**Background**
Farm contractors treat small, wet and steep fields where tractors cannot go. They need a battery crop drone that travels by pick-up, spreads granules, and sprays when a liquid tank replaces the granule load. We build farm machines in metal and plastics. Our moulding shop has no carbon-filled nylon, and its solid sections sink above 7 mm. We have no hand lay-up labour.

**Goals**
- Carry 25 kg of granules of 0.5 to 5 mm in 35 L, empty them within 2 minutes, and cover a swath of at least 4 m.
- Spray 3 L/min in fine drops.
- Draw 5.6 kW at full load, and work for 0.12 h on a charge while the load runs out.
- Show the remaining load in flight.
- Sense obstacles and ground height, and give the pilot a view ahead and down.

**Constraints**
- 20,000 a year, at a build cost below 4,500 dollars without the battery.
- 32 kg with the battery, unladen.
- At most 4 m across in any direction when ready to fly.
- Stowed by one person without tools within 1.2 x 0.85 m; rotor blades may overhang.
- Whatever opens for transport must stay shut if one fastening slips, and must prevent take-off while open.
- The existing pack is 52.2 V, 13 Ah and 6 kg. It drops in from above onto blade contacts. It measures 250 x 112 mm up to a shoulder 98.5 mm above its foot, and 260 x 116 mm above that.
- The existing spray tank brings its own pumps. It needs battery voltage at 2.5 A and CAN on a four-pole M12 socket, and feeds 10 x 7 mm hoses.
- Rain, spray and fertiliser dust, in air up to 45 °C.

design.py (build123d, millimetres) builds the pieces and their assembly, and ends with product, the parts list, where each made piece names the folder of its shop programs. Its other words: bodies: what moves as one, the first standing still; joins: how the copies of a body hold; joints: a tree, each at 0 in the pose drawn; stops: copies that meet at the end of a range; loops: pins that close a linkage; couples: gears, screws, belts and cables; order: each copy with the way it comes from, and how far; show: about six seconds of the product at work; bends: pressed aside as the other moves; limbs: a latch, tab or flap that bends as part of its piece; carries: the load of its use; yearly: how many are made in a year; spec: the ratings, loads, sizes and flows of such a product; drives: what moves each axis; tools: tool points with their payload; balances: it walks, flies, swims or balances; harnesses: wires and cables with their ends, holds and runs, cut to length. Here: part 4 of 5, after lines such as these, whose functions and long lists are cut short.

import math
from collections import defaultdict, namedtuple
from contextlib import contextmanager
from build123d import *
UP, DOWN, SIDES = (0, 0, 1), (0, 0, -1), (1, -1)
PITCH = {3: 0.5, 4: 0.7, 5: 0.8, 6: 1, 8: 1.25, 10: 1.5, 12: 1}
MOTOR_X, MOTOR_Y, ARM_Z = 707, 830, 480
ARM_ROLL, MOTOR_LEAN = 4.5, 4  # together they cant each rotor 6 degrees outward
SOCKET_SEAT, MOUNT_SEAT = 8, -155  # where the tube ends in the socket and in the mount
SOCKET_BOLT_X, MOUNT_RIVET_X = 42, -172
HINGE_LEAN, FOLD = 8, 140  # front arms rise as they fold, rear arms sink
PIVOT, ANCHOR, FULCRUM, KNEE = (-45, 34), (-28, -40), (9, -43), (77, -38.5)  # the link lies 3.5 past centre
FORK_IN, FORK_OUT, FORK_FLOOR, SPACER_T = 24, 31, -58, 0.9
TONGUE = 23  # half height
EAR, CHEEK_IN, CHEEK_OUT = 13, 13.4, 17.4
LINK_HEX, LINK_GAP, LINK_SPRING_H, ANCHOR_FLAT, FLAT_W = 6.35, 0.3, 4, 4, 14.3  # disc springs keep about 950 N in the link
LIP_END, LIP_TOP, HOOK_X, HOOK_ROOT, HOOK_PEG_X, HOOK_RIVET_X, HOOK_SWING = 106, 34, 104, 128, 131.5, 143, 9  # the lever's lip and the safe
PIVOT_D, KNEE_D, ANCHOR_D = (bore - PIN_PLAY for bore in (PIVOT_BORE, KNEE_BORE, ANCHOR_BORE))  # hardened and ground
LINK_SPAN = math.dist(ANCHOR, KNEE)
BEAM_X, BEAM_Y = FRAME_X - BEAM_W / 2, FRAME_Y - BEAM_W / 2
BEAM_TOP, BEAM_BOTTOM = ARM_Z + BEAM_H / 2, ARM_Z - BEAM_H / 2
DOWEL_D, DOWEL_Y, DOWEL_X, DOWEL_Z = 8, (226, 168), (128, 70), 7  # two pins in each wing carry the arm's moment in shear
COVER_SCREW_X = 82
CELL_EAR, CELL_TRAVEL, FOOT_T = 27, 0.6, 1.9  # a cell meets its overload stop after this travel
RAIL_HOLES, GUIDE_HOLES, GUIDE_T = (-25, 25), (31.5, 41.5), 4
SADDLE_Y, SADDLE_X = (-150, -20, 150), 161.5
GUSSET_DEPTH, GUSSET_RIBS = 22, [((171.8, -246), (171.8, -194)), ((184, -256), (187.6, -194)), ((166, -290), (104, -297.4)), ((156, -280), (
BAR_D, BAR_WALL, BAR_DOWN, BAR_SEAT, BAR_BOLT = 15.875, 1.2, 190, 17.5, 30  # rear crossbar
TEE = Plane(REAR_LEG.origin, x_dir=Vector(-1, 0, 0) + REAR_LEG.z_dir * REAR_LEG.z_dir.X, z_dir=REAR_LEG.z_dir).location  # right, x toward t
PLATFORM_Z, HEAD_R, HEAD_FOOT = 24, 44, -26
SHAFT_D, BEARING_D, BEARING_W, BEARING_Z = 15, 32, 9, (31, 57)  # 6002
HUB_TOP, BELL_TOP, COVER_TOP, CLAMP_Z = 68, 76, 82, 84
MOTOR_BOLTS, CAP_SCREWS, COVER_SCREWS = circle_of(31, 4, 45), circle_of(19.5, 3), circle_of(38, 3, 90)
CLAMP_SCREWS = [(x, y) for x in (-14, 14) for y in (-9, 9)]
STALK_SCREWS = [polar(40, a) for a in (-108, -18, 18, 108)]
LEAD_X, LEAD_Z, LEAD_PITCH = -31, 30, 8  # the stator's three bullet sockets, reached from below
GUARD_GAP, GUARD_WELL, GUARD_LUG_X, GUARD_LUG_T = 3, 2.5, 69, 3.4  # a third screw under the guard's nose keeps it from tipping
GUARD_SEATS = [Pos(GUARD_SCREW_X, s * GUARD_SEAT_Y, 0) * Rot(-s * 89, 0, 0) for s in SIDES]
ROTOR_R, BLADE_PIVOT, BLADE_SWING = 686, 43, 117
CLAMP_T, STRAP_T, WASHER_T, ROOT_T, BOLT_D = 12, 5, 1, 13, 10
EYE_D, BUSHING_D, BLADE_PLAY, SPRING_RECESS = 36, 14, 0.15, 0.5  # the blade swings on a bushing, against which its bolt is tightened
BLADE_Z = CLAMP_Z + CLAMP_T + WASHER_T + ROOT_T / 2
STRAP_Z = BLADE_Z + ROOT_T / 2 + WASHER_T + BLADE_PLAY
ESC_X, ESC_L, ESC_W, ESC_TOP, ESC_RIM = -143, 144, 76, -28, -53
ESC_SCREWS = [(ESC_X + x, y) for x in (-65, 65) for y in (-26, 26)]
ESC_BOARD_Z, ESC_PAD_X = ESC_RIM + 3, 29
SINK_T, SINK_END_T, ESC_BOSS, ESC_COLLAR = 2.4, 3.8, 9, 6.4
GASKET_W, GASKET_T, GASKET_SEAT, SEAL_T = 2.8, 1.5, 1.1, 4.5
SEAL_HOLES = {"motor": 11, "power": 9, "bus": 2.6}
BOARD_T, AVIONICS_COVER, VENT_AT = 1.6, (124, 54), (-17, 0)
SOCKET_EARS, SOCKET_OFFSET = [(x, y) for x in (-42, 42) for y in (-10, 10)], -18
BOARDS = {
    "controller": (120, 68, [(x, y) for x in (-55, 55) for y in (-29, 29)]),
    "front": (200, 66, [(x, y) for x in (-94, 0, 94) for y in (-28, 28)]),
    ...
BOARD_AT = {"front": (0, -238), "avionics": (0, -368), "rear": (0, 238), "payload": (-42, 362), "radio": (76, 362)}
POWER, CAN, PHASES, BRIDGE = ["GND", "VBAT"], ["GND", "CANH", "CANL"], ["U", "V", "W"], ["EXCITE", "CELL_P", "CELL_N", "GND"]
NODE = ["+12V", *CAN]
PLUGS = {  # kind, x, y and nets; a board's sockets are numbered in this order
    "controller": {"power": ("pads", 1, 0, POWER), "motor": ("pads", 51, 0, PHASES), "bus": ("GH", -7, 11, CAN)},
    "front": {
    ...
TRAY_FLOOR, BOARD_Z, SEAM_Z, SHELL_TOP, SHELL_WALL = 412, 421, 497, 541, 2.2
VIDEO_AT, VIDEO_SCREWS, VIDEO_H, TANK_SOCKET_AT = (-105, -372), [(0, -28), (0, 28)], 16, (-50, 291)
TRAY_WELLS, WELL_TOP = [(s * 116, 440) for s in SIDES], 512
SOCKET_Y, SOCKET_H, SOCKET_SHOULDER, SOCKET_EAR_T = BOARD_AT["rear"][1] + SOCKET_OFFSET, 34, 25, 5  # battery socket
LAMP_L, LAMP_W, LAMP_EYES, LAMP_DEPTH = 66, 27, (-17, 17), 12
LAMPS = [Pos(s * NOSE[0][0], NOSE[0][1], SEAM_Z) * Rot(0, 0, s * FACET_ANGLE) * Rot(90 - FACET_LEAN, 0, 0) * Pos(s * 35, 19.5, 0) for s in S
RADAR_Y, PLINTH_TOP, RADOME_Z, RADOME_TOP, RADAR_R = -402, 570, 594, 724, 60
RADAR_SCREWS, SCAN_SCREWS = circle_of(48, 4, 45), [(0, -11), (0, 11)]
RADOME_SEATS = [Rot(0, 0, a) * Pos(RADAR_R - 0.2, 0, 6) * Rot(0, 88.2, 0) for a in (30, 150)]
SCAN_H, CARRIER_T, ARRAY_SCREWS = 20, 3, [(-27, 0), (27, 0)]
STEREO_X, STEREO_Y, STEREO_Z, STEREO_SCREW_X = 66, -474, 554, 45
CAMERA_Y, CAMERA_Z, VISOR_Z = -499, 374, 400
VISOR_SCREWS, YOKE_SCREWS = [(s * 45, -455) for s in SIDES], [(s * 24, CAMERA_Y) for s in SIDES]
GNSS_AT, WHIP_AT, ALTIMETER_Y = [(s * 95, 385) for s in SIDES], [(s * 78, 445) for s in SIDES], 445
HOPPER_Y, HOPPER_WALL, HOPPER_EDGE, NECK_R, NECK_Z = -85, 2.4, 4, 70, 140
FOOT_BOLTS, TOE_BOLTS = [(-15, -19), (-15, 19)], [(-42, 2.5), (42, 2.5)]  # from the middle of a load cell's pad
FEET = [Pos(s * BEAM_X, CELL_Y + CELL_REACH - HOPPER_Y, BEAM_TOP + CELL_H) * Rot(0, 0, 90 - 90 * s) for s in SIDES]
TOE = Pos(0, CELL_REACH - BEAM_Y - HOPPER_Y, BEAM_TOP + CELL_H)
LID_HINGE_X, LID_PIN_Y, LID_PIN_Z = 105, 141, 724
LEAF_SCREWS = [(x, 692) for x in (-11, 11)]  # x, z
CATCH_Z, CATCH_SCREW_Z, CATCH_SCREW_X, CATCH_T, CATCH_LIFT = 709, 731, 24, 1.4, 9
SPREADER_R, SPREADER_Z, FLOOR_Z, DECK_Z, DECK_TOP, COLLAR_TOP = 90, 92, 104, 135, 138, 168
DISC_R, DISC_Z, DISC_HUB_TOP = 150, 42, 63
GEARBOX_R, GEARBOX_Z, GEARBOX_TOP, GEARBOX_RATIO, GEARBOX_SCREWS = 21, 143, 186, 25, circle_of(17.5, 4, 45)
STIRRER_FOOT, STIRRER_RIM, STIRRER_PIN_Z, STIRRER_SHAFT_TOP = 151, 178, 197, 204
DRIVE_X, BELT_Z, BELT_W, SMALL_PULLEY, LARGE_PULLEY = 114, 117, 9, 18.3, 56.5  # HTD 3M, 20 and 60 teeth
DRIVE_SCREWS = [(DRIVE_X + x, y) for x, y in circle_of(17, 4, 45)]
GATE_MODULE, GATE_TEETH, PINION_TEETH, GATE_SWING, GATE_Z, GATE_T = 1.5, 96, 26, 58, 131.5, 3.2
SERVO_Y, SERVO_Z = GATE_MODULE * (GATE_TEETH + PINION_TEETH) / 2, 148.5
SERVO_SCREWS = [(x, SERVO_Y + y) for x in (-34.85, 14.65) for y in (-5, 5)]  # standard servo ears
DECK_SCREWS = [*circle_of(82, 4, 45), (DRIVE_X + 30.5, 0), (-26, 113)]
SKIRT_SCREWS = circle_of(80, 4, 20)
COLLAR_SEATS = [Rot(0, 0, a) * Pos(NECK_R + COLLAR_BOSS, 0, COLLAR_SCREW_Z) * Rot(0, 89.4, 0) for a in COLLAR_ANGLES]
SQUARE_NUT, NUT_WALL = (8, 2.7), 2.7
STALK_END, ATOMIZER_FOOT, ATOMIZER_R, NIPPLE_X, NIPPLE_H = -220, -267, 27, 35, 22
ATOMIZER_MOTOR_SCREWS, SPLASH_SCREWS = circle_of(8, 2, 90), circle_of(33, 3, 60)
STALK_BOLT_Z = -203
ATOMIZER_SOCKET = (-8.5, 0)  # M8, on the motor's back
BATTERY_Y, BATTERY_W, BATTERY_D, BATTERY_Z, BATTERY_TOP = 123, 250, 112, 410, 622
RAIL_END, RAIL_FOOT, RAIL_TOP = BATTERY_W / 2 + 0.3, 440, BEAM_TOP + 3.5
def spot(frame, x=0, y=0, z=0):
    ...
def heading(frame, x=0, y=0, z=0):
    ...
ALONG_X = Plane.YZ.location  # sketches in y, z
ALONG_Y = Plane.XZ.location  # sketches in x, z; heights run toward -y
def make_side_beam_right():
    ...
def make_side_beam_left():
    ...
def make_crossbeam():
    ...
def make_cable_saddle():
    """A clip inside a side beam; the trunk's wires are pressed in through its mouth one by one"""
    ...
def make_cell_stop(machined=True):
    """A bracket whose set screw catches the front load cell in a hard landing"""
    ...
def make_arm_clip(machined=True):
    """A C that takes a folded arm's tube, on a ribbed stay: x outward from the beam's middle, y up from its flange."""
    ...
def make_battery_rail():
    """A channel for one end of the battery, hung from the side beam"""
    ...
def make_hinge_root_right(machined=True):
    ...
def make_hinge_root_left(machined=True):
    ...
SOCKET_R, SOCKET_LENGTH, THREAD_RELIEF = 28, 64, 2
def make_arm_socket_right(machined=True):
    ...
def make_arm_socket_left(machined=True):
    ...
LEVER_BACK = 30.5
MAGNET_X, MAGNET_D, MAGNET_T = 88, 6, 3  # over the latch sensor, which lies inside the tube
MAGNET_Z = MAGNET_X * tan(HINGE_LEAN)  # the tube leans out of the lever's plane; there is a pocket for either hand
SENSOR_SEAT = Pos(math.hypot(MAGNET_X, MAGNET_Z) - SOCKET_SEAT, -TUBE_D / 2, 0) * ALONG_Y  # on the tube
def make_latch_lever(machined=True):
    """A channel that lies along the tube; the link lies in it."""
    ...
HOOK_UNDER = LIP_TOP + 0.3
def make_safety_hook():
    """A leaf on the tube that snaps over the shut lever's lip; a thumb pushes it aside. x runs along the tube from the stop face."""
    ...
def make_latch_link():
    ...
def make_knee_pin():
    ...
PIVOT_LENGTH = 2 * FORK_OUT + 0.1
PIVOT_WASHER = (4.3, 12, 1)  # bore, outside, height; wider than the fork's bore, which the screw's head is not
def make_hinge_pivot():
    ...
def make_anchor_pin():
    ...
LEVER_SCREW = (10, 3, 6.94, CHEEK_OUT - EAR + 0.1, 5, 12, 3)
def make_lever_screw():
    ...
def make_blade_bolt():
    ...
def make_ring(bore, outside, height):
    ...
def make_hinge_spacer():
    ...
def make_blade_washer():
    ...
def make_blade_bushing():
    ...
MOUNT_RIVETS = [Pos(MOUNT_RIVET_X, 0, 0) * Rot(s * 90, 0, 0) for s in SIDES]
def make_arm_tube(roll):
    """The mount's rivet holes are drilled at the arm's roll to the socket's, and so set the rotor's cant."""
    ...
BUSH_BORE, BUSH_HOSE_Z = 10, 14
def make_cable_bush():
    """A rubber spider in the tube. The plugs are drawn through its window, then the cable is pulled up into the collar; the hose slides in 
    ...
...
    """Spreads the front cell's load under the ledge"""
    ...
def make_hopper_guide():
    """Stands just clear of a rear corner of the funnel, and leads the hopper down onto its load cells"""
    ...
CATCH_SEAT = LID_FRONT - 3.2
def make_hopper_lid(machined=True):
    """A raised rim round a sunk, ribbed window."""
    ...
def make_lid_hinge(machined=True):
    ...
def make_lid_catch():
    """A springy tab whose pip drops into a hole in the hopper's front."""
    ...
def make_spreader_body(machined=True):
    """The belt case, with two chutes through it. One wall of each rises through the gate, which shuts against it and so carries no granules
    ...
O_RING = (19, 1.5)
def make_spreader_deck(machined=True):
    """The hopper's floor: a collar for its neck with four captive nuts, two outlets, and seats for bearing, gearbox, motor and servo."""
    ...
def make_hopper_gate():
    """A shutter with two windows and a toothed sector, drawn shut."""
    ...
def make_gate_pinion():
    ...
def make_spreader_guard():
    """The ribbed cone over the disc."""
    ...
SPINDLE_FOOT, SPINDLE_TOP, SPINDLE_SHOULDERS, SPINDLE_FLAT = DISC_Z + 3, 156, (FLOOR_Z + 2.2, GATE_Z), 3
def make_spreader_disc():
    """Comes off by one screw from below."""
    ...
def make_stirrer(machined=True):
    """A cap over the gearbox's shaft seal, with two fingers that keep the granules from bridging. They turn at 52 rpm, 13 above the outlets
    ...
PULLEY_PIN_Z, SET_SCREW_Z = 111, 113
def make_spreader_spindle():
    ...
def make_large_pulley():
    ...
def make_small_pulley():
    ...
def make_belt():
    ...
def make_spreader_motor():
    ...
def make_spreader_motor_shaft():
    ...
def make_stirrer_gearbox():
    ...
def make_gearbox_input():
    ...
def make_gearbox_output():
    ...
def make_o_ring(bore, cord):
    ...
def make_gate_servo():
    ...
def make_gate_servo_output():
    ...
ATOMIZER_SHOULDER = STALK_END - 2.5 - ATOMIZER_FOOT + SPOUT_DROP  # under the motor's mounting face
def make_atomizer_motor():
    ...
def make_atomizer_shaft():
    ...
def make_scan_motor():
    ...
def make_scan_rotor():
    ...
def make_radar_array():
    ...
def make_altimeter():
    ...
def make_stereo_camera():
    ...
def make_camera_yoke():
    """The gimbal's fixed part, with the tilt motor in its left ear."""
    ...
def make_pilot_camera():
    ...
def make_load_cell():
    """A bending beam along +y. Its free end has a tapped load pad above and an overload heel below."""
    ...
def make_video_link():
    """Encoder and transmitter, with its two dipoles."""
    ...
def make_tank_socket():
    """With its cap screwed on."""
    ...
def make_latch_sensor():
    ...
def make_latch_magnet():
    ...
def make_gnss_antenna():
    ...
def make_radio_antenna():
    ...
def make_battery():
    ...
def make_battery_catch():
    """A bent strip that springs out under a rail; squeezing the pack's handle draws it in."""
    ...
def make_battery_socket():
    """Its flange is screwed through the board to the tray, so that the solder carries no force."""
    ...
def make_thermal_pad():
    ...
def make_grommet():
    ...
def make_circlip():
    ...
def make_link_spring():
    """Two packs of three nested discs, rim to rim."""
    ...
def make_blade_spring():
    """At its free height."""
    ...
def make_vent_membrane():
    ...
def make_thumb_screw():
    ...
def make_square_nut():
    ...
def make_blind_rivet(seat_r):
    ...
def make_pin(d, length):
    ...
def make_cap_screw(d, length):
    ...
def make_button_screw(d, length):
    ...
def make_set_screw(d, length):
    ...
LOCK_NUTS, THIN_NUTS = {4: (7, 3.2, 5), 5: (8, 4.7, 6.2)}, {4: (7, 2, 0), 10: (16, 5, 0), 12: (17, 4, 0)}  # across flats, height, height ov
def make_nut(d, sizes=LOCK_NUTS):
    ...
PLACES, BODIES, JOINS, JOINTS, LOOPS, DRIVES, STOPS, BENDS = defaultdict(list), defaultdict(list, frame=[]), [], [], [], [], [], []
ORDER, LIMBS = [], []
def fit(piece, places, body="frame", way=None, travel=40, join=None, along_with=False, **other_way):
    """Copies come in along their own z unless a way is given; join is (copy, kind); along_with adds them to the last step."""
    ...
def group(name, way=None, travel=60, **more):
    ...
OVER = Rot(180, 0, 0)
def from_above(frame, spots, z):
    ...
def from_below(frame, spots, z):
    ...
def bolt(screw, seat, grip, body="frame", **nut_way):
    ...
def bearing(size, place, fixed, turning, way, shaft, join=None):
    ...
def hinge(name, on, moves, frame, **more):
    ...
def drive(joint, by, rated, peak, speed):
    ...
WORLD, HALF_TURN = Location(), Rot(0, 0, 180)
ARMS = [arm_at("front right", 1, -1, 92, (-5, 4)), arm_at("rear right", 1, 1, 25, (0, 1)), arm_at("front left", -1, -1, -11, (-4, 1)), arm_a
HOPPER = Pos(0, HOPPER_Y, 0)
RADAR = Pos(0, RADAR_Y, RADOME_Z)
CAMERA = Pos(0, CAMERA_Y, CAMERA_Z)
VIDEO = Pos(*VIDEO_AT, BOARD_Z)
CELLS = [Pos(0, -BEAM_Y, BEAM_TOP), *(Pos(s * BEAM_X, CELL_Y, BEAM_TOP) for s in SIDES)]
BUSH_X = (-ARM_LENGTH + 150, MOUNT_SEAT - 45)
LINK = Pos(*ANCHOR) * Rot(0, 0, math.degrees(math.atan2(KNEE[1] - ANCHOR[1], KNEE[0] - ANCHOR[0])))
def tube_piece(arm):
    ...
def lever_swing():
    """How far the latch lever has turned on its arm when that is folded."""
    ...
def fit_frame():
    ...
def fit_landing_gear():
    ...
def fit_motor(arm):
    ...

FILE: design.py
def fit_arm(arm):
    f, h, body = arm.frame, arm.hinge, f"{arm.name} arm"
    out, back, down = heading(f, x=1), heading(f, x=-1), heading(f, z=-1)
    head_up = WORLD if heading(h, z=1)[2] > 0 else OVER
    upright, along_tube = h * Pos(*PIVOT) * head_up, h * Rot(0, -HINGE_LEAN * arm.side, 0)
    with group(body, heading(h, x=1), 90):
        tube = fit(tube_piece(arm), along_tube * Pos(SOCKET_SEAT, 0, 0), body)
        for x, way in zip(BUSH_X, (back, out)):
            fit("Cable bush", f * Pos(x, 0, 0) * ALONG_X, body, way, 170, (tube, "press"))
        seat = PLACES[tube_piece(arm)][-1] * SENSOR_SEAT
        fit("Latch sensor", seat * Pos(0, 0, -2.56), body, back, 100)
        fit("Button screw M3x6", seat, body, travel=12)
        socket = fit(f"Arm socket {arm.hand}", h, body, back, 80, (tube, "glue"))
        fit("Blind rivet", [h * Rot(0, 90 - HINGE_LEAN * arm.side, 0) * Pos(s * SOCKET_R, 0, SOCKET_BOLT_X) * Rot(0, s * 90, 0) for s in SIDES], body, travel=15)
        fit("Motor mount", f, body, out, 80, (tube, "glue"))
        fit("Mount rivet", [f * rivet * Pos(0, 0, MOUNT_R) for rivet in MOUNT_RIVETS], body, travel=15)
        hook = fit("Safety hook", along_tube, body, heading(h, y=-1))
        fit("Blind rivet", along_tube * ALONG_Y * Pos(HOOK_RIVET_X, 0, SOCKET_R), body, travel=15)
        fit_motor(arm)
        with group(f"{arm.name} controller", down):
            sink = fit("Controller sink", f * Pos(ESC_X, 0, ESC_RIM), body)
            fit("Thermal pad", f * Pos(ESC_X + ESC_PAD_X, 0, ESC_RIM + 2), body, join=(sink, "glue"))
            fit("Controller board", f * Pos(ESC_X, 0, ESC_BOARD_Z), body)
            fit("Button screw M3x6", from_above(f * Pos(ESC_X, 0), BOARDS["controller"][2], ESC_BOARD_Z + BOARD_T), body)
            fit("Controller gasket", f * Pos(ESC_X, 0, ESC_RIM - GASKET_SEAT), body)
            with group(f"{arm.name} controller case", heading(f, z=1)):
                case = fit("Controller case", f, body)
                fit("Controller seal", f, body, down, join=(case, "glue"))
        fit("Cap screw M4x35", from_below(f, ESC_SCREWS, ESC_RIM - SINK_END_T), body)  # silicone sealant fills their holes
        fit("Motor guard", f, body, heading(arm.motor, z=1), 140)
        fit("Button screw M4x10", [f * seat for seat in GUARD_SEATS], body)
        fit("Tapping screw 2.9x13", f * Pos(GUARD_LUG_X, 0, 0) * OVER, body)
        fit("Cooling cover", arm.hub, f"{arm.name} rotor")
        fit("Button screw M3x10", from_above(arm.hub, COVER_SCREWS, COVER_TOP), f"{arm.name} rotor")
        fit("Hinge spacer", [upright * turn * Pos(0, 0, TONGUE) for turn in (WORLD, OVER)], body, travel=10)
    fit("Hinge pivot", upright * Pos(0, 0, FORK_OUT), travel=70)
    fit("Pivot washer", upright * OVER * Pos(0, 0, PIVOT_LENGTH - FORK_OUT), travel=20)
    fit("Button screw M4x10", upright * OVER * Pos(0, 0, PIVOT_LENGTH - FORK_OUT + PIVOT_WASHER[2]), travel=20)
    lever, link = f"{arm.name} latch", f"{arm.name} link"
    fit("Anchor pin", h * LINK * head_up * Pos(0, 0, FORK_OUT), link, travel=70)
    fit("Button screw M8x12", h * LINK * head_up * OVER * Pos(0, 0, PIVOT_LENGTH - FORK_OUT), link, travel=20)
    with group(lever, heading(h, y=-1), 40):
        handle = fit("Latch lever", h, lever)
        fit("Latch magnet", h * ALONG_Y * Pos(MAGNET_X, arm.side * MAGNET_Z, SOCKET_R), lever, heading(h, y=1), 10, (handle, "glue"))
        fit("Knee pin", h * LINK * Pos(LINK_SPAN, 0, 0), link)
        with group(link, heading(h * LINK, x=-1), 100):
            fit("Latch link", h * LINK * Pos(ANCHOR_D / 2 + LINK_GAP, 0, 0) * ALONG_X, link)
            fit("Link nut", h * LINK * Pos(LINK_SPAN - KNEE_D / 2 - THIN_NUTS[4][1], 0, 0) * ALONG_X, link, travel=20)
    fit("Lever screw", [h * Pos(*FULCRUM) * turn * Pos(0, 0, EAR + LEVER_SCREW[3]) for turn in (WORLD, OVER)], body, travel=20)
    flat = h * LINK * Pos(-ANCHOR_FLAT, 0, 0) * Rot(0, -90, 0)
    fit("Link spring", flat, link, travel=10)
    fit("Cap screw M4x20", flat * Pos(0, 0, LINK_SPRING_H), link, path=[heading(flat, z=21), heading(h, y=-40), [0, 0, 150]])
    fold, leaf, parked = f"{arm.name} fold", f"{arm.name} hook", {k: v for a in ARMS for k, v in blades_parked(a).items()}
    LIMBS.append({"name": leaf, "of": hook, "box": [[HOOK_X - 1, -50, -5], [HOOK_ROOT - 1, -LEVER_BACK, 5]], "at": spot(along_tube, HOOK_ROOT - 1, -HOOK_UNDER),
                  "axis": heading(along_tube, y=arm.side), "range": [0, HOOK_SWING]})
    hinge(fold, "frame", body, h * Pos(*PIVOT), holds_by=[f"Arm clip-{ARMS.index(arm) + 1}", tube])  # 0 to FOLD, given as the range of the lever that is linked to it
    hinge(lever, body, lever, h * Pos(*FULCRUM) * OVER, range=[0, lever_swing()], after={**parked, leaf: HOOK_SWING}, holds_by=[hook, handle])
    hinge(link, lever, link, h * Pos(*KNEE))
    LOOPS.append({"between": [link, "frame"], "at": spot(h, *ANCHOR), "axis": heading(h, z=1)})
    STOPS.append({"joint": lever, "at": 0, "between": [handle, socket]})


def blades_parked(arm):
    """Both blades side by side, pointing away from the body as the arm folds."""
    return {f"{arm.name} rotor": (arm.side * arm.end * (150 if arm.end < 0 else 100) + 90 - arm.rotor_angle) % 360,
            f"{arm.name} blade 1": -90 - arm.blade_angles[0], f"{arm.name} blade 2": 90 - arm.blade_angles[1]}


def fit_rotor(arm):
    hub, body = arm.hub, f"{arm.name} rotor"
    fit("Blade clamp", hub * Pos(0, 0, CLAMP_Z), body)
    fit("Circlip", hub * Pos(0, 0, GROOVES[1] + 0.05), body, travel=15)
    fit("Cap screw M5x20", from_above(hub, CLAMP_SCREWS, CLAMP_Z + CLAMP_T), body)
    pivots = [hub * turn * Pos(BLADE_PIVOT, 0, 0) for turn in (WORLD, HALF_TURN)]
    for k, (pivot, angle) in enumerate(zip(pivots, arm.blade_angles), 1):
        name = f"{arm.name} blade {k}"
        fit("Blade bushing", pivot * Pos(0, 0, CLAMP_Z + CLAMP_T), body)
        fit("Blade washer", pivot * Pos(0, 0, CLAMP_Z + CLAMP_T), body)
        root = pivot * Pos(0, 0, BLADE_Z) * Rot(0, 0, angle)
        with group(name, heading(hub, z=1), 40):
            insert = fit("Blade insert", root * INSERT, name)
            fit("Blade CCW" if arm.side * arm.end > 0 else "Blade CW", root, name, join=(insert, "overmould"))
        washer = fit("Blade washer", pivot * Pos(0, 0, BLADE_Z + ROOT_T / 2), body)
        fit("Blade spring", pivot * Pos(0, 0, STRAP_Z + SPRING_RECESS), body)
        hinge(name, body, name, pivot * Pos(0, 0, BLADE_Z), range=[-BLADE_SWING - angle, BLADE_SWING - angle], holds_by=[washer, insert])
    fit("Blade strap", hub * Pos(0, 0, STRAP_Z + STRAP_T) * OVER, body, heading(hub, z=1))
    fit("Blade bolt", [pivot * Pos(0, 0, STRAP_Z + STRAP_T) for pivot in pivots], body)


def fit_atomizer(arm):
    f, body, disc = arm.frame, f"{arm.name} arm", f"{arm.hand} atomizer"
    down, face = heading(f, z=-1), f * Pos(0, 0, STALK_END - 2.5)
    fit("Atomizer stalk", f, body, down)
    for x, y in STALK_SCREWS:
        fit("Cap screw M3x10", f * Pos(x, y, HEAD_FOOT - 3) * OVER, body, path=[heading(f, z=-50), heading(f, 3 * x, 3 * y)])
    with group(disc, down):
        fit("Atomizer housing", f, body)
        motor = fit("Atomizer motor", face, body, down, 60)
        shaft = fit("Atomizer motor shaft", face, disc, along_with=True)
        fit("Button screw M3x6", from_above(f, ATOMIZER_MOTOR_SCREWS, STALK_END), body)
        with group(f"{disc} feed", down):
            guard = fit("Splash guard", f * Pos(0, 0, ATOMIZER_FOOT), body)
            fit("Hose nipple", f * Pos(0, 0, ATOMIZER_FOOT), body, join=(guard, "weld"))
        fit("Tapping screw 2.9x9.5", from_below(f, SPLASH_SCREWS, ATOMIZER_FOOT - 2.5), body)
        fit("Atomizer disc", face * Pos(0, 0, -ATOMIZER_SHOULDER), disc, down)
        fit("Lock nut M5", face * Pos(0, 0, -ATOMIZER_SHOULDER - 6) * OVER, disc)
    half = HOUSING_HALF + 0.03
    bolt("Cap screw M4x50", f * Pos(0, 0, STALK_BOLT_Z) * ALONG_Y * Pos(0, 0, half), 2 * half, body)
    hinge(disc, body, disc, face)
    drive(disc, [motor, shaft], 0.06, 0.15, 72000)


def fit_board(name):
    top, screws = BOARD_Z + BOARD_T, board_holes(name)
    board = fit(f"{name.capitalize()} board", Pos(*BOARD_AT[name], BOARD_Z), travel=100)
    if name == "rear":
        place, screws = Pos(0, SOCKET_Y, top), screws[: -len(SOCKET_EARS)]
        plug = fit("Battery socket", place, join=(board, "solder"))
        fit("Tapping screw 2.9x13", from_above(place, SOCKET_EARS, SOCKET_EAR_T))
        fit("Socket gasket", place * Pos(0, 0, SOCKET_SHOULDER), join=(plug, "glue"))
    if name == "avionics":
        cover = fit("Avionics cover", Pos(*BOARD_AT[name], top), travel=100)
        fit("Vent membrane", Pos(*BOARD_AT[name], top) * Pos(*VENT_AT, 9), join=(cover, "glue"))
    fit("Tapping screw 2.9x9.5" if name == "avionics" else "Tapping screw 2.9x8", from_above(WORLD, screws, top + 2 * (name == "avionics")))
    fit(f"{name.capitalize()} potting", WORLD, join=(board, "glue"), in_place="poured")


def fit_trays():
    floor = TRAY_FLOOR + SHELL_WALL
    with group("nose tray", path=[[0, 0, -GUSSET_DEPTH - 3], [0, -260, 0]]):
        fit("Nose tray", WORLD)
        fit("Fascia", WORLD, way=(0, -1, 0))
        fit("Tapping screw 2.9x13", FASCIA_SEATS)
        with group("pilot camera", path=[[0, 0, -1], [0, -140, 0]]):
            fit("Camera visor", WORLD)
            yoke = fit("Camera yoke", CAMERA, way=DOWN)
            head = fit("Pilot camera", CAMERA, "camera", along_with=True)
            fit("Button screw M3x8", from_above(WORLD, YOKE_SCREWS, VISOR_Z + 2.5))
        fit("Tapping screw 2.9x9.5", from_below(WORLD, VISOR_SCREWS, TRAY_FLOOR - 2.5))
        fit_board("front")
        fit_board("avionics")
        fit("Video link", VIDEO, travel=100)
        fit("Tapping screw 2.9x8", from_above(VIDEO, VIDEO_SCREWS, BOARD_T))
    hinge("camera tilt", "frame", "camera", CAMERA * ALONG_X, range=[0, 90])
    drive("camera tilt", [yoke, head], 0.03, 0.06, 90)
    with group("rear tray", path=[[0, 0, -100], [0, 400, 0]]):
        tub = fit("Rear tray", WORLD)
        fit("Altimeter radar", Pos(0, ALTIMETER_Y, TRAY_FLOOR), way=DOWN)
        fit("Button screw M3x8", from_above(WORLD, ALTIMETER_SCREWS, floor))
        fit("Radio antenna", from_below(WORLD, WHIP_AT, TRAY_FLOOR))
        fit("Antenna nut", from_above(WORLD, WHIP_AT, floor))
        fit("Grommet", Pos(*PAYLOAD_HOLE, TRAY_FLOOR), join=(tub, "snap"))
        fit("Tank socket", Pos(*TANK_SOCKET_AT, TRAY_FLOOR), way=DOWN)
        fit("Tank socket nut", Pos(*TANK_SOCKET_AT, floor))
        for name in ("rear", "payload", "radio"):
            fit_board(name)
    fit("Cap screw M4x8", from_below(WORLD, [(a * COVER_SCREW_X, b * BEAM_Y) for a in SIDES for b in SIDES], BEAM_BOTTOM - 2.5), travel=55)


def fit_covers():
    fit("Apron", APRON, way=(0, 1, 0))
    fit("Tapping screw 2.9x9.5", APRON_SEATS)
    with group("nose shell", UP, 100):
        shell = fit("Nose shell", WORLD)
        with group("radar", UP):
            fit("Radar base", RADAR)
            stator = fit("Scan motor", RADAR)
            rotor = fit("Scan motor rotor", RADAR, "radar", along_with=True)
            fit("Button screw M3x6", from_below(RADAR, SCAN_SCREWS, -2))
            with group("radar array", UP):
                fit("Array carrier", RADAR * Pos(0, 0, SCAN_H), "radar")
                fit("Radar array", RADAR * Pos(0, 0, SCAN_H + CARRIER_T), "radar")
                fit("Button screw M3x8", from_below(RADAR, ARRAY_SCREWS, SCAN_H), "radar")
            fit("Button screw M3x8", from_above(RADAR, SCAN_SCREWS, SCAN_H + CARRIER_T), "radar", travel=110)
            fit("Radome", RADAR, travel=140)
            fit("Button screw M3x6", [RADAR * seat for seat in RADOME_SEATS])
        fit("Cap screw M4x10", from_below(Pos(0, RADAR_Y), RADAR_SCREWS, PLINTH_TOP - SHELL_WALL))
        fit("Stereo camera", Pos(0, STEREO_Y, STEREO_Z), path=[[0, 16, 0], [0, 0, -80]])
        fit("Tapping screw 2.9x9.5", from_below(WORLD, [(s * STEREO_SCREW_X, STEREO_Y) for s in SIDES], STEREO_Z - 0.5))
        for hand, lamp in zip(("right", "left"), LAMPS):
            with group(f"{hand} lamp", heading(lamp, z=1), 30):
                housing = fit("Lamp housing", lamp, join=(shell, "glue"))
                fit("Lamp lens", from_above(lamp, [(x, 0) for x in LAMP_EYES], 0.9), join=(housing, "glue"))
                fit("Lamp board", lamp * Pos(0, 0, -LAMP_DEPTH - BOARD_T), way=heading(lamp, z=-1))
                fit("Tapping screw 2.9x9.5", lamp * Pos(0, 0, -LAMP_DEPTH - BOARD_T) * OVER)
    hinge("radar scan", "frame", "radar", RADAR)
    drive("radar scan", [stator, rotor], 0.03, 0.08, 5400)
    with group("rear cover", UP, 100):
        fit("Rear cover", WORLD)
        fit("Satellite antenna", from_above(WORLD, GNSS_AT, SHELL_TOP))
        fit("Antenna nut", from_below(WORLD, GNSS_AT, SHELL_TOP - SHELL_WALL))
    fit("Cap screw M4x8", from_above(WORLD, [(a * COVER_SCREW_X, b * BEAM_Y) for a in SIDES for b in SIDES], BEAM_TOP + 2.5), travel=50)
    fit("Tapping screw 2.9x13", from_below(WORLD, [(x, b * y) for x, y in TRAY_WELLS for b in SIDES], WELL_TOP - 2.5), travel=115)

def fit_hopper():
    h = HOPPER
    with group("hopper", UP, 420):
        hopper = fit("Hopper", h)
        for s in SIDES:
            leaf = h * Pos(s * LID_HINGE_X, 0, 0)
            fit("Lid hinge", leaf, way=(0, 1, 0))
            for x, z in LEAF_SCREWS:
                bolt("Cap screw M4x14", leaf * Pos(x, HOPPER_REAR + 4, z) * Rot(-90, 0, 0), 4 + HOPPER_WALL)
        for piece, plate, bolts in (("Hopper toe", TOE, TOE_BOLTS), *(("Hopper foot", foot, FOOT_BOLTS) for foot in FEET)):
            fit(piece, h * plate, way=DOWN)
            for seat in from_below(h * plate, bolts, 0):
                bolt("Button screw M4x10", seat, FOOT_T + HOPPER_WALL, path=[[0, 0, 14], [-seat.position.X, HOPPER_Y - seat.position.Y, 40], [0, 0, 300]])  # the nut comes through the mouth
    JOINS.append(["Hopper toe-1", "Load cell-1", "rests"])
    fit("Thumb screw", [h * foot * Pos(CELL_EAR, 0, FOOT_T) for foot in FEET], travel=13)
    with group("spreader", DOWN, 70):
        deck = fit("Spreader deck", h)
        bearing(608, h * Pos(0, 0, GATE_Z), "frame", "spreader disc", DOWN, "Spreader spindle-1", (deck, "press"))
        spindle = fit("Spreader spindle", h, "spreader disc", DOWN, 60)  # a tube anvil in the gearbox's pilot hole backs the inner ring
        fit("O-ring", h * Pos(0, 0, GEARBOX_Z - 0.575))
        fit("Stirrer gearbox", h)
        sun = fit("Stirrer gearbox input", h, "spreader disc", along_with=True)
        carrier = fit("Stirrer gearbox output", h, "stirrer", along_with=True)
        fit("Button screw M3x8", from_below(h, GEARBOX_SCREWS, GEARBOX_Z - 3))
        motor = fit("Spreader motor", h * Pos(DRIVE_X, 0, DECK_TOP))
        shaft = fit("Spreader motor shaft", h * Pos(DRIVE_X, 0, DECK_TOP), "spreader motor", along_with=True)
        fit("Button screw M3x8", from_below(h, DRIVE_SCREWS, DECK_Z))
        servo = fit("Gate servo", h * Pos(0, SERVO_Y, SERVO_Z) * OVER, way=UP)
        output = fit("Gate servo output", PLACES["Gate servo"][0], "gate servo", along_with=True)
        fit("Tapping screw 2.9x9.5", from_above(h, SERVO_SCREWS, SERVO_Z))
        gate = fit("Hopper gate", h * Pos(0, 0, GATE_Z), "gate", DOWN)
        pinion = fit("Gate pinion", h * Pos(0, SERVO_Y, GATE_Z), "gate servo", DOWN)
        fit("Button screw M3x6", h * Pos(0, SERVO_Y, GATE_Z - 1) * OVER, "gate servo")
        large = fit("Large pulley", h, "spreader disc", DOWN, 90)
        fit("Cross pin", h * Pos(0, 8, PULLEY_PIN_Z) * ALONG_Y, "spreader disc", join=(spindle, "press"))  # with the pulley's hub on a V-block
        small = fit("Small pulley", h * Pos(DRIVE_X, 0, 0), "spreader motor", DOWN)
        fit("Set screw", h * Pos(DRIVE_X + 6.5, 0, SET_SCREW_Z) * ALONG_X, "spreader motor", travel=10)
        belt = fit("Belt", h, in_place="wound")  # an endless belt, slipped on while the motor is slid inward
        with group("belt case", DOWN, 90):  # a sleeve and a stud in the spindle's foot draw the inner ring on
            case = fit("Spreader body", h)
            bearing(608, h * Pos(0, 0, SPINDLE_SHOULDERS[0] - 7), "frame", "spreader disc", UP, "Spreader spindle-1", (case, "press"))
        fit("Tapping screw 2.9x13", from_above(h, DECK_SCREWS, DECK_TOP), travel=70)
        fit("Stirrer", h, "stirrer", travel=60)
        fit("Shear pin", h * Pos(0, 8, STIRRER_PIN_Z) * ALONG_Y, "stirrer", travel=20, join=(carrier, "press"))
        fit("Spreader guard", h, way=DOWN)
        fit("Tapping screw 2.9x9.5", from_below(h, SKIRT_SCREWS, SPREADER_Z - 1.8))
        fit("Spreader disc", h, "spreader disc", DOWN)
        fit("Button screw M4x10", h * Pos(0, 0, DISC_Z) * OVER, "spreader disc")
        fit("Collar nut", [h * seat * Pos(0, 0, -NUT_WALL) * OVER for seat in COLLAR_SEATS], way=UP, travel=15, join=(deck, "press"))
    fit("Thumb screw", [h * seat for seat in COLLAR_SEATS], travel=13)  # their tips stand in holes of the neck; five turns back free the hopper
    fit("Hopper lid", h, "lid")
    catch = fit("Lid catch", h, "lid", (0, -1, 0))
    fit("Button screw M3x8", [h * Pos(s * CATCH_SCREW_X, CATCH_SEAT - CATCH_T, CATCH_SCREW_Z) * ALONG_Y for s in SIDES], "lid")
    for k, s in enumerate(SIDES, 1):
        fit("Lid pin", h * Pos(s * (LID_HINGE_X - 16), LID_PIN_Y, LID_PIN_Z) * Rot(0, s * 90, 0), join=(f"Lid hinge-{k}", "press"))
    hinge("lid", "frame", "lid", h * Pos(0, LID_PIN_Y, LID_PIN_Z) * Rot(0, -90, 0), range=[0, 206], after={"catch": CATCH_LIFT}, holds_by=[catch, hopper])
    hinge("spreader disc", "frame", "spreader disc", h * Pos(0, 0, BELT_Z))
    hinge("spreader motor", "frame", "spreader motor", h * Pos(DRIVE_X, 0, DECK_TOP))
    hinge("stirrer", "frame", "stirrer", h * Pos(0, 0, GEARBOX_TOP))
    hinge("gate", "frame", "gate", h * Pos(0, 0, GATE_Z) * OVER, range=[0, GATE_SWING])
    hinge("gate servo", "frame", "gate servo", h * Pos(0, SERVO_Y, GATE_Z))
    drive("spreader disc", [motor, shaft], 1.4, 2.8, 7800)
    drive("gate", [servo, output], 1.2, 3.5, 90)
    return [{"follows": "spreader motor", "drive": "spreader disc", "between": [small, large], "belt": belt},
            {"follows": "stirrer", "drive": "spreader disc", "ratio": 1 / GEARBOX_RATIO, "between": [carrier, sun], "unit": True},
            {"follows": "gate servo", "drive": "gate", "ratio": GATE_TEETH / PINION_TEETH, "between": [pinion, gate]}]


def fit_battery_rails():
    for turn in (WORLD, HALF_TURN):
        rail = Pos(0, BATTERY_Y, 0) * turn
        fit("Battery rail", rail, travel=90)
        fit("Cap screw M4x8", from_above(rail, [(BEAM_X, y) for y in RAIL_HOLES], RAIL_TOP))


fit_frame()
fit_landing_gear()
for each in ARMS:
    fit_arm(each)
fit_trays()
fit_battery_rails()
for each in ARMS[1::2]:
    fit_atomizer(each)
fit_covers()
COUPLES = fit_hopper()
for each in ARMS:
    fit_rotor(each)
fit("Battery", Pos(0, BATTERY_Y, 0), travel=260)
for number, rail in enumerate(PLACES["Battery rail"], 1):
    fit("Battery catch", rail, join=(f"Battery rail-{number}", "snap"), along_with=True)

# Wiring; every plug is packed with silicone grease

HARNESSES = []
FOLD_LOOP, SENSOR_LOOP = 455, 385  # free lengths over an arm's hinge
COLOURS = {"GND": "black", "CANH": "yellow", "CANL": "green", **dict.fromkeys(("VBAT", "VPAY>VBAT", "VTANK", "+12V", "FLIGHT_12V", "RADAR_12V", "VIDEO_12V", "+5V", "+7V4", "EXCITE"), "red")}


def socket(board, plug, copy=1, **more):
    return {"board": f"{board.capitalize()} board-{copy}", "ref": f"J{list(PLUGS[board]).index(plug) + 1}", **more}


def lead(copy, frame, at, out, by="lead", row=None, **more):
    return {"on": copy, "by": by, "at": spot(frame, *at), "out": heading(frame, *out), **({"row": heading(frame, *row)} if row else {}), **more}


def hold(at, along, frame=WORLD, **how):
    return {"at": spot(frame, *at), "along": heading(frame, *along), **how}


def wires(nets, start, end, gauge, amps):
    return [[net, f"{start}.{pin}", f"{end}.{pin}", f"AWG{gauge} {COLOURS.get(net, ('blue', 'white', 'orange')[pin % 3])} silicone", amps] for pin, net in enumerate(nets, 1)]


def harness(name, after, ends, runs, conductors=(), holds=None, **more):
    """A run is its cover, then its ends and holds in turn, each with the free length to the next and the points that it is led by."""
    laid = [{"via": stops, **({"cover": cover} if cover else {})} for cover, *stops in runs]
    HARNESSES.append({"name": name, "after": after, "ends": ends, "holds": holds or {}, "runs": laid, "wires": list(conductors), **more})


def cord(name, after, board, plug, far_end, way, gauge=26, amps=0.1, holds=None, **more):
    """From one socket to one other end, pin for pin."""
    harness(name, after, {"near": socket(board, plug, **more), "far": far_end}, [("twisted", "near", *way, "far")], wires(PLUGS[board][plug][3], "near", "far", gauge, amps), holds)


def saddle(side, k):
    return hold((side * SADDLE_X, SADDLE_Y[k], ARM_Z), (0, -1, 0), by=f"Cable saddle-{k + (1 if side > 0 else 4)}")


def wire_arm(arm):
    n, f, s, e, body = ARMS.index(arm) + 1, arm.frame, arm.side, arm.end, f"{arm.name} arm"
    board, tray, at = arm.name.split()[0], "@nose tray" if e < 0 else "@rear tray", lambda *p: spot(f, *p)
    sealed = {f"{plug} seal": hold((*seal_hole(plug), ESC_TOP - SEAL_T / 2), UP, f, by=f"Controller seal-{n}") for plug in SEAL_HOLES}
    bench = {plug: socket("controller", plug, n, after=f"Controller board-{n}") for plug in SEAL_HOLES}
    stator = lead(f"Stator-{n}", arm.motor, (LEAD_X, 0, LEAD_Z), DOWN, "bullet", (0, 1, 0), pitch=LEAD_PITCH, amps=100, mm2=6)
    harness(f"{arm.name} phases", f"@{arm.name} controller", {"bridge": bench["motor"], "stator": stator}, [(None, "bridge", 18, "motor seal", 95, at(-76, 0, -5), at(-52, 0, -4), "stator")],
            wires(PHASES, "bridge", "stator", 10, 37), {"motor seal": sealed.pop("motor seal")})
    ends = {"power": bench["power"], "bus": {**bench["bus"], "fitted_in_place": True}, "feed": socket(board, f"{arm.hand} arm", after=tray), "command": socket(board, f"{arm.hand} bus", after=tray)}
    holds = {name: hold((x + 6, 0, 0), (-1, 0, 0), f, by=f"Cable bush-{2 * n - 1 + k}") for k, (name, x) in enumerate(zip(("inner", "outer"), BUSH_X))}
    holds.update(sealed, bay=hold((s * 62, e * 249, 494), (-s, 0, -1)))
    runs = [(None, "power", 18, "power seal", 73, at(-152, 0, -6), "outer"), ("twisted", "bus", 12, "bus seal", 65, at(-158, 10, -10), "outer"),
            ("braid", "outer", 315, "inner", FOLD_LOOP, spot(arm.hinge, 10, 4), spot(arm.hinge, -60, 6), (s * 160, e * 264, ARM_Z - e * 10), (s * 115, e * 236, 505), "bay"),
            (None, "bay", 50, "feed"), ("twisted", "bay", 72, "command")]
    conductors = wires(POWER, "feed", "power", 10, 32) + wires(CAN, "command", "bus", 26, 0.1)
    if e > 0:
        plug = f"{arm.hand} atomizer"
        ends.update(atomizer=lead(f"Atomizer motor-{n // 2}", f, (*ATOMIZER_SOCKET, STALK_END - 2.5), UP, "M8 3", after=f"@{plug}"),
                    spray=socket("payload", plug, fitted_in_place=True, keyed="blue housing"))
        runs += [("sleeve", "atomizer", 410, at(-8, -4, -45), at(-40, -10, -8), at(-70, -17, 4), at(-150, -15, 8), "outer"),
                 ("twisted", "bay", 160, (s * 62, 262, 455), (s * 62, 290, 443), (s * 60, 315, 446), "spray")]
        conductors += wires(PLUGS["payload"][plug][3], "spray", "atomizer", 24, 1.5)
    harness(body, f"@{arm.name} controller", ends, runs, conductors, holds)
    sensor = lead(f"Latch sensor-{n}", PLACES["Latch sensor"][n - 1], (-7, 0, -3), (-1, 0, 0), row=(0, 1, 0), pitch=1.3)
    cord(f"{arm.name} latch sensor", tray, board, f"{arm.hand} latch", sensor, [SENSOR_LOOP, (s * 110, e * 268, 468), (s * 152, e * 273, ARM_Z - e * 6), spot(arm.hinge, -60, -8), spot(arm.hinge, 10, -10)])


def wire_trunks():
    for s, hand in zip(SIDES, ("right", "left")):
        ends, holds = {"rear": socket("rear", f"{hand} trunk"), "front": socket("front", f"{hand} trunk")}, {f"saddle{k}": saddle(s, k) for k in range(3)}
        runs = [(None, "rear", 145, (s * 105, 222, 482), "saddle2"), ("braid", "saddle2", 175, "saddle1", 135, "saddle0"), (None, "saddle0", 140, (s * 105, -222, 470), "front")]
        conductors = wires(POWER, "rear", "front", 10, 32.5)
        if s > 0:
            ends.update(rear_bus=socket("rear", "trunk bus"), front_bus=socket("front", "trunk bus"))
            runs += [("twisted", "rear_bus", 170, (75, 208, 466), (130, 200, 474), "saddle2"), ("twisted", "saddle0", 170, (130, -200, 474), (75, -208, 466), "front_bus")]
            conductors += wires(PLUGS["rear"]["trunk bus"][3], "rear_bus", "front_bus", 26, 0.1)
        harness(f"{hand} trunk", "@rear tray", ends, runs, conductors, holds)
    for k, (name, cell, s) in enumerate(zip(("front", "right", "left"), CELLS, (0, *SIDES)), 1):
        gauge = lead(f"Load cell-{k}", cell, (-8 * (s or 1), 24, 8), (-(s or 1), 0, 0), row=(0, 1, 0), pitch=1.3)
        way = [285, (s * 64, -206, 458), (s * 124, -200, 460), (s * 140, -170, 468), (s * 146, -144, 494), (s * 160, -100, 503)] if s else [125, (-28, -235, 490)]
        cord(f"{name} load cell", "@rear tray", "front", f"{name} cell", gauge, way, amps=0.01)


def wire_nose():
    after = "@nose tray"
    cord("avionics link", "Avionics cover-1", "front", "avionics", socket("avionics", "link"), [85, (20, -295, 447)], 22, 2.4)
    cord("radar", after, "avionics", "radar", lead("Scan motor-1", RADAR, (0, 0, 0), DOWN, row=(1, 0, 0), pitch=1.6), [220, (-40, -380, 500)], 24, 1, fitted_in_place=True)
    ends = {"ring": lead("Scan motor rotor-1", RADAR, (0, 18, 14), (0, 1, 0), row=(1, 0, 0), pitch=1.3), "array": lead("Radar array-1", RADAR, (0, 5.5, 50), (0, 1, 0), "JST GH 4", (1, 0, 0))}
    harness("radar array", "@radar array", ends, [("twisted", "ring", 65, spot(RADAR, 0, 33, 32), "array")], wires(NODE, "ring", "array", 26, 0.6))
    cord("stereo camera", after, "avionics", "stereo", lead("Stereo camera-1", WORLD, (20, STEREO_Y, STEREO_Z - 8), DOWN, "JST GH 4", (1, 0, 0)), [180, (45, -440, 490)], amps=0.4)
    yoke = lead("Camera yoke-1", WORLD, (*CAMERA_HOLE, VISOR_Z), UP, row=(1, 0, 0), pitch=1.2)
    cord("pilot camera", "Avionics cover-1", "avionics", "camera", yoke, [115, (0, -436, 452), (*CAMERA_HOLE, 420)], amps=0.35)
    ends = {"camera": lead("Camera yoke-1", WORLD, (0, CAMERA_HOLE[1] - 3.6, VISOR_Z), UP), "link": lead("Video link-1", VIDEO, (10, -14, VIDEO_H), UP, "U.FL", exit=(0, -1, 0))}
    harness("video", "Video link-1", ends, [(None, "camera", 175, (-10, -464, 436), (-80, -432, 440), "link")], cables=[{"kind": "coax", "d": 1.13, "from": "camera", "to": "link"}])
    cord("video link", "Video link-1", "front", "video", lead("Video link-1", VIDEO, (8, 14, VIDEO_H), UP, "JST GH 4", (1, 0, 0)), [120, (-62, -290, 443), (-80, -335, 456)], amps=0.5)
    for k, (s, hand) in enumerate(zip(SIDES, ("right", "left")), 1):
        cord(f"{hand} lamp", after, "avionics", f"{hand} lamp", socket("lamp", "power", k), [195, (s * 70, -420, 490), (s * 92, -474, 510)], amps=0.2)


def wire_tail():
    after = "Radio board-1"
    ends = {"fused": socket("rear", "payload"), "payload": socket("payload", "power")}
    harness("payload power", after, ends, [("twisted", "fused", 70, (-4, 292, 451), "payload")], wires(["GND", "VPAY>VBAT"], "fused", "payload", 16, 7))
    cord("payload bus", after, "rear", "payload bus", socket("payload", "bus"), [75, (10, 292, 444)])
    cord("radio link", after, "rear", "radio", socket("radio", "link"), [85, (44, 292, 445)], 24, 0.7)
    cord("tank socket", after, "rear", "tank", lead("Tank socket-1", WORLD, (*TANK_SOCKET_AT, TRAY_FLOOR + 10), UP, row=(1, 0, 0), pitch=1.8), [65, (-37, 277, 448)], 22, 2.5)
    cord("altimeter", after, "radio", "altimeter", lead("Altimeter radar-1", WORLD, (0, ALTIMETER_Y, TRAY_FLOOR), UP, "JST GH 4", (1, 0, 0)), [110, (30, 425, 452)], amps=0.35)
    for k, hand in enumerate(("right", "left")):
        for use, at, out, lengths in (("satellite", (*GNSS_AT[k], SHELL_TOP - 10), DOWN, (160, 220)), ("radio", (*WHIP_AT[k], TRAY_FLOOR + 10), UP, (100, 170))):
            ends = {"board": socket("radio", f"{hand} {use}", exit=(0, 1, 0)), "antenna": lead(f"{use.capitalize()} antenna-{k + 1}", WORLD, at, out)}
            harness(f"{hand} {use} antenna", after, ends, [(None, "board", lengths[k], (at[0] / 2 + 70 - 40 * k, at[1] - 25, 455), "antenna")], cables=[{"kind": "coax", "d": 1.13, "from": "board", "to": "antenna"}])
    ends = {"disc": socket("payload", "spreader", fitted_in_place=True, keyed="red housing"), "gate": socket("payload", "gate", fitted_in_place=True),
            "motor": lead("Spreader motor-1", HOPPER, (DRIVE_X, 25, DECK_TOP + 26), (0, 1, 0), "M12 power 3"), "servo": lead("Gate servo-1", HOPPER, (0, SERVO_Y + 10, SERVO_Z + 20), (0, 1, 0), "JST PH 3", (1, 0, 0))}
    holds = {"grommet": hold((*PAYLOAD_HOLE, TRAY_FLOOR + 1), DOWN, by="Grommet-1"), "bar": hold((0, TEE.position.Y - BAR_D / 2 - 2.8, TEE.position.Z), DOWN, by="tape", on="Leg crossbar-1"), "fork": hold((25, 110, 175), (0, -1, 0))}
    runs = [("twisted", "disc", 80, (-22, 312, 448), "grommet"), ("twisted", "gate", 70, (-30, 308, 444), "grommet"), ("braid", "grommet", 150, "bar", 235, (10, 220, 190), "fork"),
            ("sleeve", "fork", 165, (95, 35, 170), "motor"), ("sleeve", "fork", 105, "servo")]
    harness("spreader", "@rear tray", ends, runs, wires(PLUGS["payload"]["spreader"][3], "disc", "motor", 20, 4) + wires(PLUGS["payload"]["gate"][3], "gate", "servo", 24, 1.5), holds)


def lay_hose(arm):
    """From the atomizer through the arm and out behind the hopper, where it ends open: the pumps leave with the spray tank when the hopper is fitted.
    It is laid in the open tube; a new one is drawn in, coupled to the old."""
    n, f, s, atomizer = ARMS.index(arm) + 1, arm.frame, arm.side, f"@{arm.hand} atomizer"
    length, way, tip, back = (625, [(220, 172, 562), (263, 175, 535)], (265, 175, 500), UP) if s > 0 else (690, [(-200, 172, 562), (-295, 178, 541)], (-339, 180, 615), DOWN)
    ends = {"nipple": lead(f"Hose nipple-{n // 2}", f, (NIPPLE_X, 0, ATOMIZER_FOOT + NIPPLE_H), UP, "fitting", after=atomizer), "pump": {"by": "open", "at": tip, "out": back}}
    holds = {name: hold((x + 1.5, 0, BUSH_HOSE_Z), (-1, 0, 0), f, by=f"Cable bush-{2 * n - 1 + k}") for k, (name, x) in enumerate(zip(("inner", "outer"), BUSH_X))}
    holds["stalk"] = hold((STALK_R + 7, 0, -140), UP, f, by="tape", on=f"Atomizer stalk-{n // 2}", after=atomizer)
    in_head = [spot(f, *p) for p in ((32, 0, HEAD_FOOT - 4), (-6, 10, -3), (-50, 11, -2), (-120, 9, 12))]
    in_frame = [spot(arm.hinge, -30, -9), spot(arm.hinge, -100, -12), (s * 150, 225, 464), (s * 141, 174, 500), *way]
    harness(f"{arm.hand} hose", f"Cable bush-{2 * n}", ends, [(None, "nipple", 109, "stalk", 358, *in_head, "outer", 312, "inner", length, *in_frame, "pump")], holds=holds,
            cables=[{"kind": "turquoise PU hose 10x7", "d": 10, "from": "nipple", "to": "pump"}])


for each in ARMS:
    wire_arm(each)
for each in ARMS[1::2]:
    lay_hose(each)
wire_trunks()
wire_nose()
wire_tail()


def copies(piece, shape):
    return [place * shape for place in PLACES[piece]]


def made(folder, material, finish):
    return {"folder": folder, "material": material, "finish": finish}


def bought(name, material, finish, grams, **more):
    return {"bought": name, "material": material, "finish": finish, "grams": grams, **more}


def tapped(spots, d, z0, z1):
    return [{"male": False, "d": d, "pitch": PITCH[d], "from": [x, y, z0], "to": [x, y, z1]} for x, y in spots]


def stud(d, z0, z1):
    return [{"male": True, "d": d, "pitch": PITCH[d], "from": [0, 0, z0], "to": [0, 0, z1]}]


ROTOR_MOTOR = "frameless brushless outrunner motor 100 x 33, 36 slots 42 poles, 48 KV, 52 V 4000 W peak, with 5.5 mm bullet sockets"
ATOMIZER_MOTOR = "sealed brushless motor 35 x 36, 52 V 75 W, 12000 rpm, M8 socket"
SCAN_MOTOR = "direct-drive scan motor 36 x 20 with driver, encoder and slip ring, 12 V 12 W"
PILOT_CAMERA = "pilot camera on a tilt gimbal with motor, angle sensor and coaxial HD video output, 12 V 4 W"
SPREADER_MOTOR = "sealed brushless motor 50 x 38, 52 V 200 W, 4000 rpm, 0.5 N m, 1 N m peak"
GATE_SERVO = "waterproof servo standard 65 g, 7.4 V, 270 deg, 1 N m, 0.17 s for 60 deg"
STIRRER_GEARBOX = "stainless planetary gearbox 42 mm, 25:1, 8 N m, with output shaft seal, IP67"
BATTERY = "14S lithium flight battery 52.2 V 13 Ah, with management board on CAN, thermistors, fuse, power switch, floating contacts and catches"
TANK_SOCKET = "M12 panel socket, 4 poles, 4 A, IP67, with leads, nut and cap"
ARM_TUBE = "carbon fibre tube 50 x 46.5, roll-wrapped, cut to length and drilled"
POTTING = "two-part soft silicone potting compound, poured"

if __name__ == "__main__":
    assembly = Compound(children=[
        *copies("Side beam right", make_side_beam_right()),  # Side beam right
        *copies("Side beam left", make_side_beam_left()),  # Side beam left
        *copies("Crossbeam", make_crossbeam()),  # Crossbeam
        *copies("Cable saddle", make_cable_saddle()),  # Cable saddle
        *copies("Arm clip", make_arm_clip()),  # Arm clip
        *copies("Battery rail", make_battery_rail()),  # Battery rail
        *copies("Hinge root right", make_hinge_root_right()),  # Hinge root right
        *copies("Hinge root left", make_hinge_root_left()),  # Hinge root left
        *copies("Arm socket right", make_arm_socket_right()),  # Arm socket right
        *copies("Arm socket left", make_arm_socket_left()),  # Arm socket left
        *copies("Latch lever", make_latch_lever()),  # Latch lever
        *copies("Latch link", make_latch_link()),  # Latch link
        *copies("Anchor pin", make_anchor_pin()),  # Anchor pin
        *copies("Knee pin", make_knee_pin()),  # Knee pin
        *copies("Hinge pivot", make_hinge_pivot()),  # Hinge pivot
        *copies("Lever screw", make_lever_screw()),  # Lever screw
        *copies("Hinge spacer", make_hinge_spacer()),  # Hinge spacer
        *copies("Cable bush", make_cable_bush()),  # Cable bush
        *copies("Landing hoop right", make_landing_hoop_right()),  # Landing hoop right
        *copies("Landing hoop left", make_landing_hoop_left()),  # Landing hoop left
        *copies("Leg socket right", make_leg_socket_right()),  # Leg socket right
        *copies("Leg socket left", make_leg_socket_left()),  # Leg socket left
        *copies("Leg tee", make_leg_tee()),  # Leg tee
        *copies("Leg crossbar", make_leg_crossbar()),  # Leg crossbar
        *copies("Motor mount", make_motor_mount()),  # Motor mount
        *copies("Motor guard", make_motor_guard()),  # Motor guard
        *copies("Controller case", make_controller_case()),  # Controller case
        *copies("Controller sink", make_controller_sink()),  # Controller sink
        *copies("Motor base", make_motor_base()),  # Motor base
        *copies("Bearing cap", make_bearing_cap()),  # Bearing cap
        *copies("Bearing spacer", make_bearing_spacer()),  # Bearing spacer
        *copies("Motor shaft", make_motor_shaft()),  # Motor shaft
        *copies("Motor bell", make_motor_bell()),  # Motor bell
        *copies("Cooling cover", make_cooling_cover()),  # Cooling cover
        *copies("Blade clamp", make_blade_clamp()),  # Blade clamp
        *copies("Blade strap", make_blade_strap()),  # Blade strap
        *copies("Blade bolt", make_blade_bolt()),  # Blade bolt
        *copies("Blade washer", make_blade_washer()),  # Blade washer
        *copies("Blade insert", make_blade_insert()),  # Blade insert
        *copies("Blade CCW", make_blade_ccw()),  # Blade CCW
        *copies("Blade CW", make_blade_cw()),  # Blade CW
        *copies("Atomizer stalk", make_atomizer_stalk()),  # Atomizer stalk
        *copies("Atomizer housing", make_atomizer_housing()),  # Atomizer housing
        *copies("Splash guard", make_splash_guard()),  # Splash guard
        *copies("Atomizer disc", make_atomizer_disc()),  # Atomizer disc
        *copies("Nose shell", make_nose_shell()),  # Nose shell
        *copies("Fascia", make_fascia()),  # Fascia
        *copies("Nose tray", make_nose_tray()),  # Nose tray
        *copies("Rear cover", make_rear_cover()),  # Rear cover
        *copies("Rear tray", make_rear_tray()),  # Rear tray
        *copies("Camera visor", make_camera_visor()),  # Camera visor
        *copies("Lamp housing", make_lamp_housing()),  # Lamp housing
        *copies("Lamp lens", make_lamp_lens()),  # Lamp lens
        *copies("Avionics cover", make_avionics_cover()),  # Avionics cover
        *copies("Radar base", make_radar_base()),  # Radar base
        *copies("Radome", make_radome()),  # Radome
        *copies("Array carrier", make_array_carrier()),  # Array carrier
        *copies("Hopper", make_hopper()),  # Hopper
        *copies("Hopper lid", make_hopper_lid()),  # Hopper lid
        *copies("Lid hinge", make_lid_hinge()),  # Lid hinge
        *copies("Lid catch", make_lid_catch()),  # Lid catch
        *copies("Spreader body", make_spreader_body()),  # Spreader body
        *copies("Spreader deck", make_spreader_deck()),  # Spreader deck
        *copies("Hopper gate", make_hopper_gate()),  # Hopper gate
        *copies("Gate pinion", make_gate_pinion()),  # Gate pinion
        *copies("Spreader guard", make_spreader_guard()),  # Spreader guard
        *copies("Spreader disc", make_spreader_disc()),  # Spreader disc
        *copies("Stirrer", make_stirrer()),  # Stirrer
        *copies("Spreader spindle", make_spreader_spindle()),  # Spreader spindle
        *copies("Leg fairing", make_leg_fairing()),  # Leg fairing
        *copies("Hose nipple", make_hose_nipple()),  # Hose nipple
        *copies("Hopper guide", make_hopper_guide()),  # Hopper guide
        *copies("Hopper foot", make_hopper_foot()),  # Hopper foot
        *copies("Hopper toe", make_hopper_toe()),  # Hopper toe
        *copies("Cell stop", make_cell_stop()),  # Cell stop
        *copies("Safety hook", make_safety_hook()),  # Safety hook
        *copies("Blade bushing", make_blade_bushing()),  # Blade bushing
        *copies("Controller seal", make_controller_seal()),  # Controller seal
        *copies("Controller gasket", make_controller_gasket()),  # Controller gasket
        *copies("Socket gasket", make_socket_gasket()),  # Socket gasket
        *copies("Apron", make_apron()),  # Apron
        *copies("Controller board", make_board("controller")),  # Controller board
        *copies("Front board", make_board("front")),  # Front board
        *copies("Rear board", make_board("rear")),  # Rear board
        *copies("Avionics board", make_board("avionics")),  # Avionics board
        *copies("Payload board", make_board("payload")),  # Payload board
        *copies("Radio board", make_board("radio")),  # Radio board
        *copies("Lamp board", make_board("lamp")),  # Lamp board
        *copies("Arm tube CCW", make_arm_tube(ARM_ROLL)),  # Arm tube CCW
        *copies("Arm tube CW", make_arm_tube(-ARM_ROLL)),  # Arm tube CW
        *copies("Stator", make_stator()),  # Stator
        *copies("Magnet ring", make_magnet_ring()),  # Magnet ring
        *copies("Bearing 6002 outer ring", make_ring(20.4, BEARING_D, BEARING_W)),  # Bearing 6002 outer ring
        *copies("Bearing 6002 inner ring", make_ring(SHAFT_D, 20.4, BEARING_W)),  # Bearing 6002 inner ring
        *copies("Bearing 608 outer ring", make_ring(12.5, 22, 7)),  # Bearing 608 outer ring
        *copies("Bearing 608 inner ring", make_ring(8, 12.5, 7)),  # Bearing 608 inner ring
        *copies("Circlip", make_circlip()),  # Circlip
        *copies("Blind rivet", make_blind_rivet(SOCKET_R)),  # Blind rivet
        *copies("Thermal pad", make_thermal_pad()),  # Thermal pad
        *copies("Latch sensor", make_latch_sensor()),  # Latch sensor
        *copies("Load cell", make_load_cell()),  # Load cell
        *copies("Atomizer motor", make_atomizer_motor()),  # Atomizer motor
        *copies("Atomizer motor shaft", make_atomizer_shaft()),  # Atomizer motor shaft
        *copies("Scan motor", make_scan_motor()),  # Scan motor
        *copies("Scan motor rotor", make_scan_rotor()),  # Scan motor rotor

        *copies("Radar array", make_radar_array()),  # Radar array
        *copies("Altimeter radar", make_altimeter()),  # Altimeter radar
        *copies("Stereo camera", make_stereo_camera()),  # Stereo camera
        *copies("Camera yoke", make_camera_yoke()),  # Camera yoke
        *copies("Pilot camera", make_pilot_camera()),  # Pilot camera
        *copies("Satellite antenna", make_gnss_antenna()),  # Satellite antenna
        *copies("Radio antenna", make_radio_antenna()),  # Radio antenna
        *copies("Battery", make_battery()),  # Battery
        *copies("Battery socket", make_battery_socket()),  # Battery socket
        *copies("Spreader motor", make_spreader_motor()),  # Spreader motor
        *copies("Spreader motor shaft", make_spreader_motor_shaft()),  # Spreader motor shaft
        *copies("Gate servo", make_gate_servo()),  # Gate servo
        *copies("Gate servo output", make_gate_servo_output()),  # Gate servo output
        *copies("Large pulley", make_large_pulley()),  # Large pulley
        *copies("Small pulley", make_small_pulley()),  # Small pulley
        *copies("Belt", make_belt()),  # Belt
        *copies("Cross pin", make_pin(3, 16)),  # Cross pin
        *copies("Lid pin", make_pin(4, 32)),  # Lid pin
        *copies("Lock nut M4", make_nut(4)),  # Lock nut M4
        *copies("Lock nut M5", make_nut(5)),  # Lock nut M5
        *copies("Antenna nut", make_nut(10, THIN_NUTS)),  # Antenna nut
        *copies("Grommet", make_grommet()),  # Grommet
        *copies("Link nut", make_nut(4, THIN_NUTS)),  # Link nut
        *copies("Latch magnet", make_latch_magnet()),  # Latch magnet
        *copies("Mount rivet", make_blind_rivet(MOUNT_R)),  # Mount rivet
        *copies("Frame pin", make_pin(DOWEL_D, 12)),  # Frame pin
        *copies("Link spring", make_link_spring()),  # Link spring
        *copies("Blade spring", make_blade_spring()),  # Blade spring
        *copies("Stop screw", make_set_screw(5, 6)),  # Stop screw
        *copies("Thumb screw", make_thumb_screw()),  # Thumb screw
        *copies("Collar nut", make_square_nut()),  # Collar nut
        *copies("Stirrer gearbox", make_stirrer_gearbox()),  # Stirrer gearbox
        *copies("Stirrer gearbox input", make_gearbox_input()),  # Stirrer gearbox input
        *copies("Stirrer gearbox output", make_gearbox_output()),  # Stirrer gearbox output
        *copies("Shear pin", make_pin(2, 16)),  # Shear pin
        *copies("O-ring", make_o_ring(*O_RING)),  # O-ring
        *copies("Battery catch", make_battery_catch()),  # Battery catch
        *copies("Video link", make_video_link()),  # Video link
        *copies("Tank socket", make_tank_socket()),  # Tank socket
        *copies("Tank socket nut", make_nut(12, THIN_NUTS)),  # Tank socket nut
        *copies("Vent membrane", make_vent_membrane()),  # Vent membrane
        *copies("Front potting", make_potting("front")),  # Front potting
        *copies("Rear potting", make_potting("rear")),  # Rear potting
        *copies("Avionics potting", make_potting("avionics")),  # Avionics potting
        *copies("Payload potting", make_potting("payload")),  # Payload potting
        *copies("Radio potting", make_potting("radio")),  # Radio potting
        *copies("Set screw", make_set_screw(3, 4)),  # Set screw
        *copies("Button screw M3x6", make_button_screw(3, 6)),  # Button screw M3x6
        *copies("Button screw M3x8", make_button_screw(3, 8)),  # Button screw M3x8
        *copies("Button screw M3x10", make_button_screw(3, 10)),  # Button screw M3x10
        *copies("Button screw M4x10", make_button_screw(4, 10)),  # Button screw M4x10
        *copies("Pivot washer", make_ring(*PIVOT_WASHER)),  # Pivot washer
        *copies("Button screw M8x12", make_button_screw(8, 12)),  # Button screw M8x12
        *copies("Cap screw M3x10", make_cap_screw(3, 10)),  # Cap screw M3x10
        *copies("Cap screw M4x8", make_cap_screw(4, 8)),  # Cap screw M4x8
        *copies("Cap screw M4x10", make_cap_screw(4, 10)),  # Cap screw M4x10
        *copies("Cap screw M4x14", make_cap_screw(4, 14)),  # Cap screw M4x14
        *copies("Cap screw M4x20", make_cap_screw(4, 20)),  # Cap screw M4x20
        *copies("Cap screw M4x25", make_cap_screw(4, 25)),  # Cap screw M4x25
        *copies("Cap screw M4x35", make_cap_screw(4, 35)),  # Cap screw M4x35
        *copies("Cap screw M4x40", make_cap_screw(4, 40)),  # Cap screw M4x40
        *copies("Cap screw M4x50", make_cap_screw(4, 50)),  # Cap screw M4x50
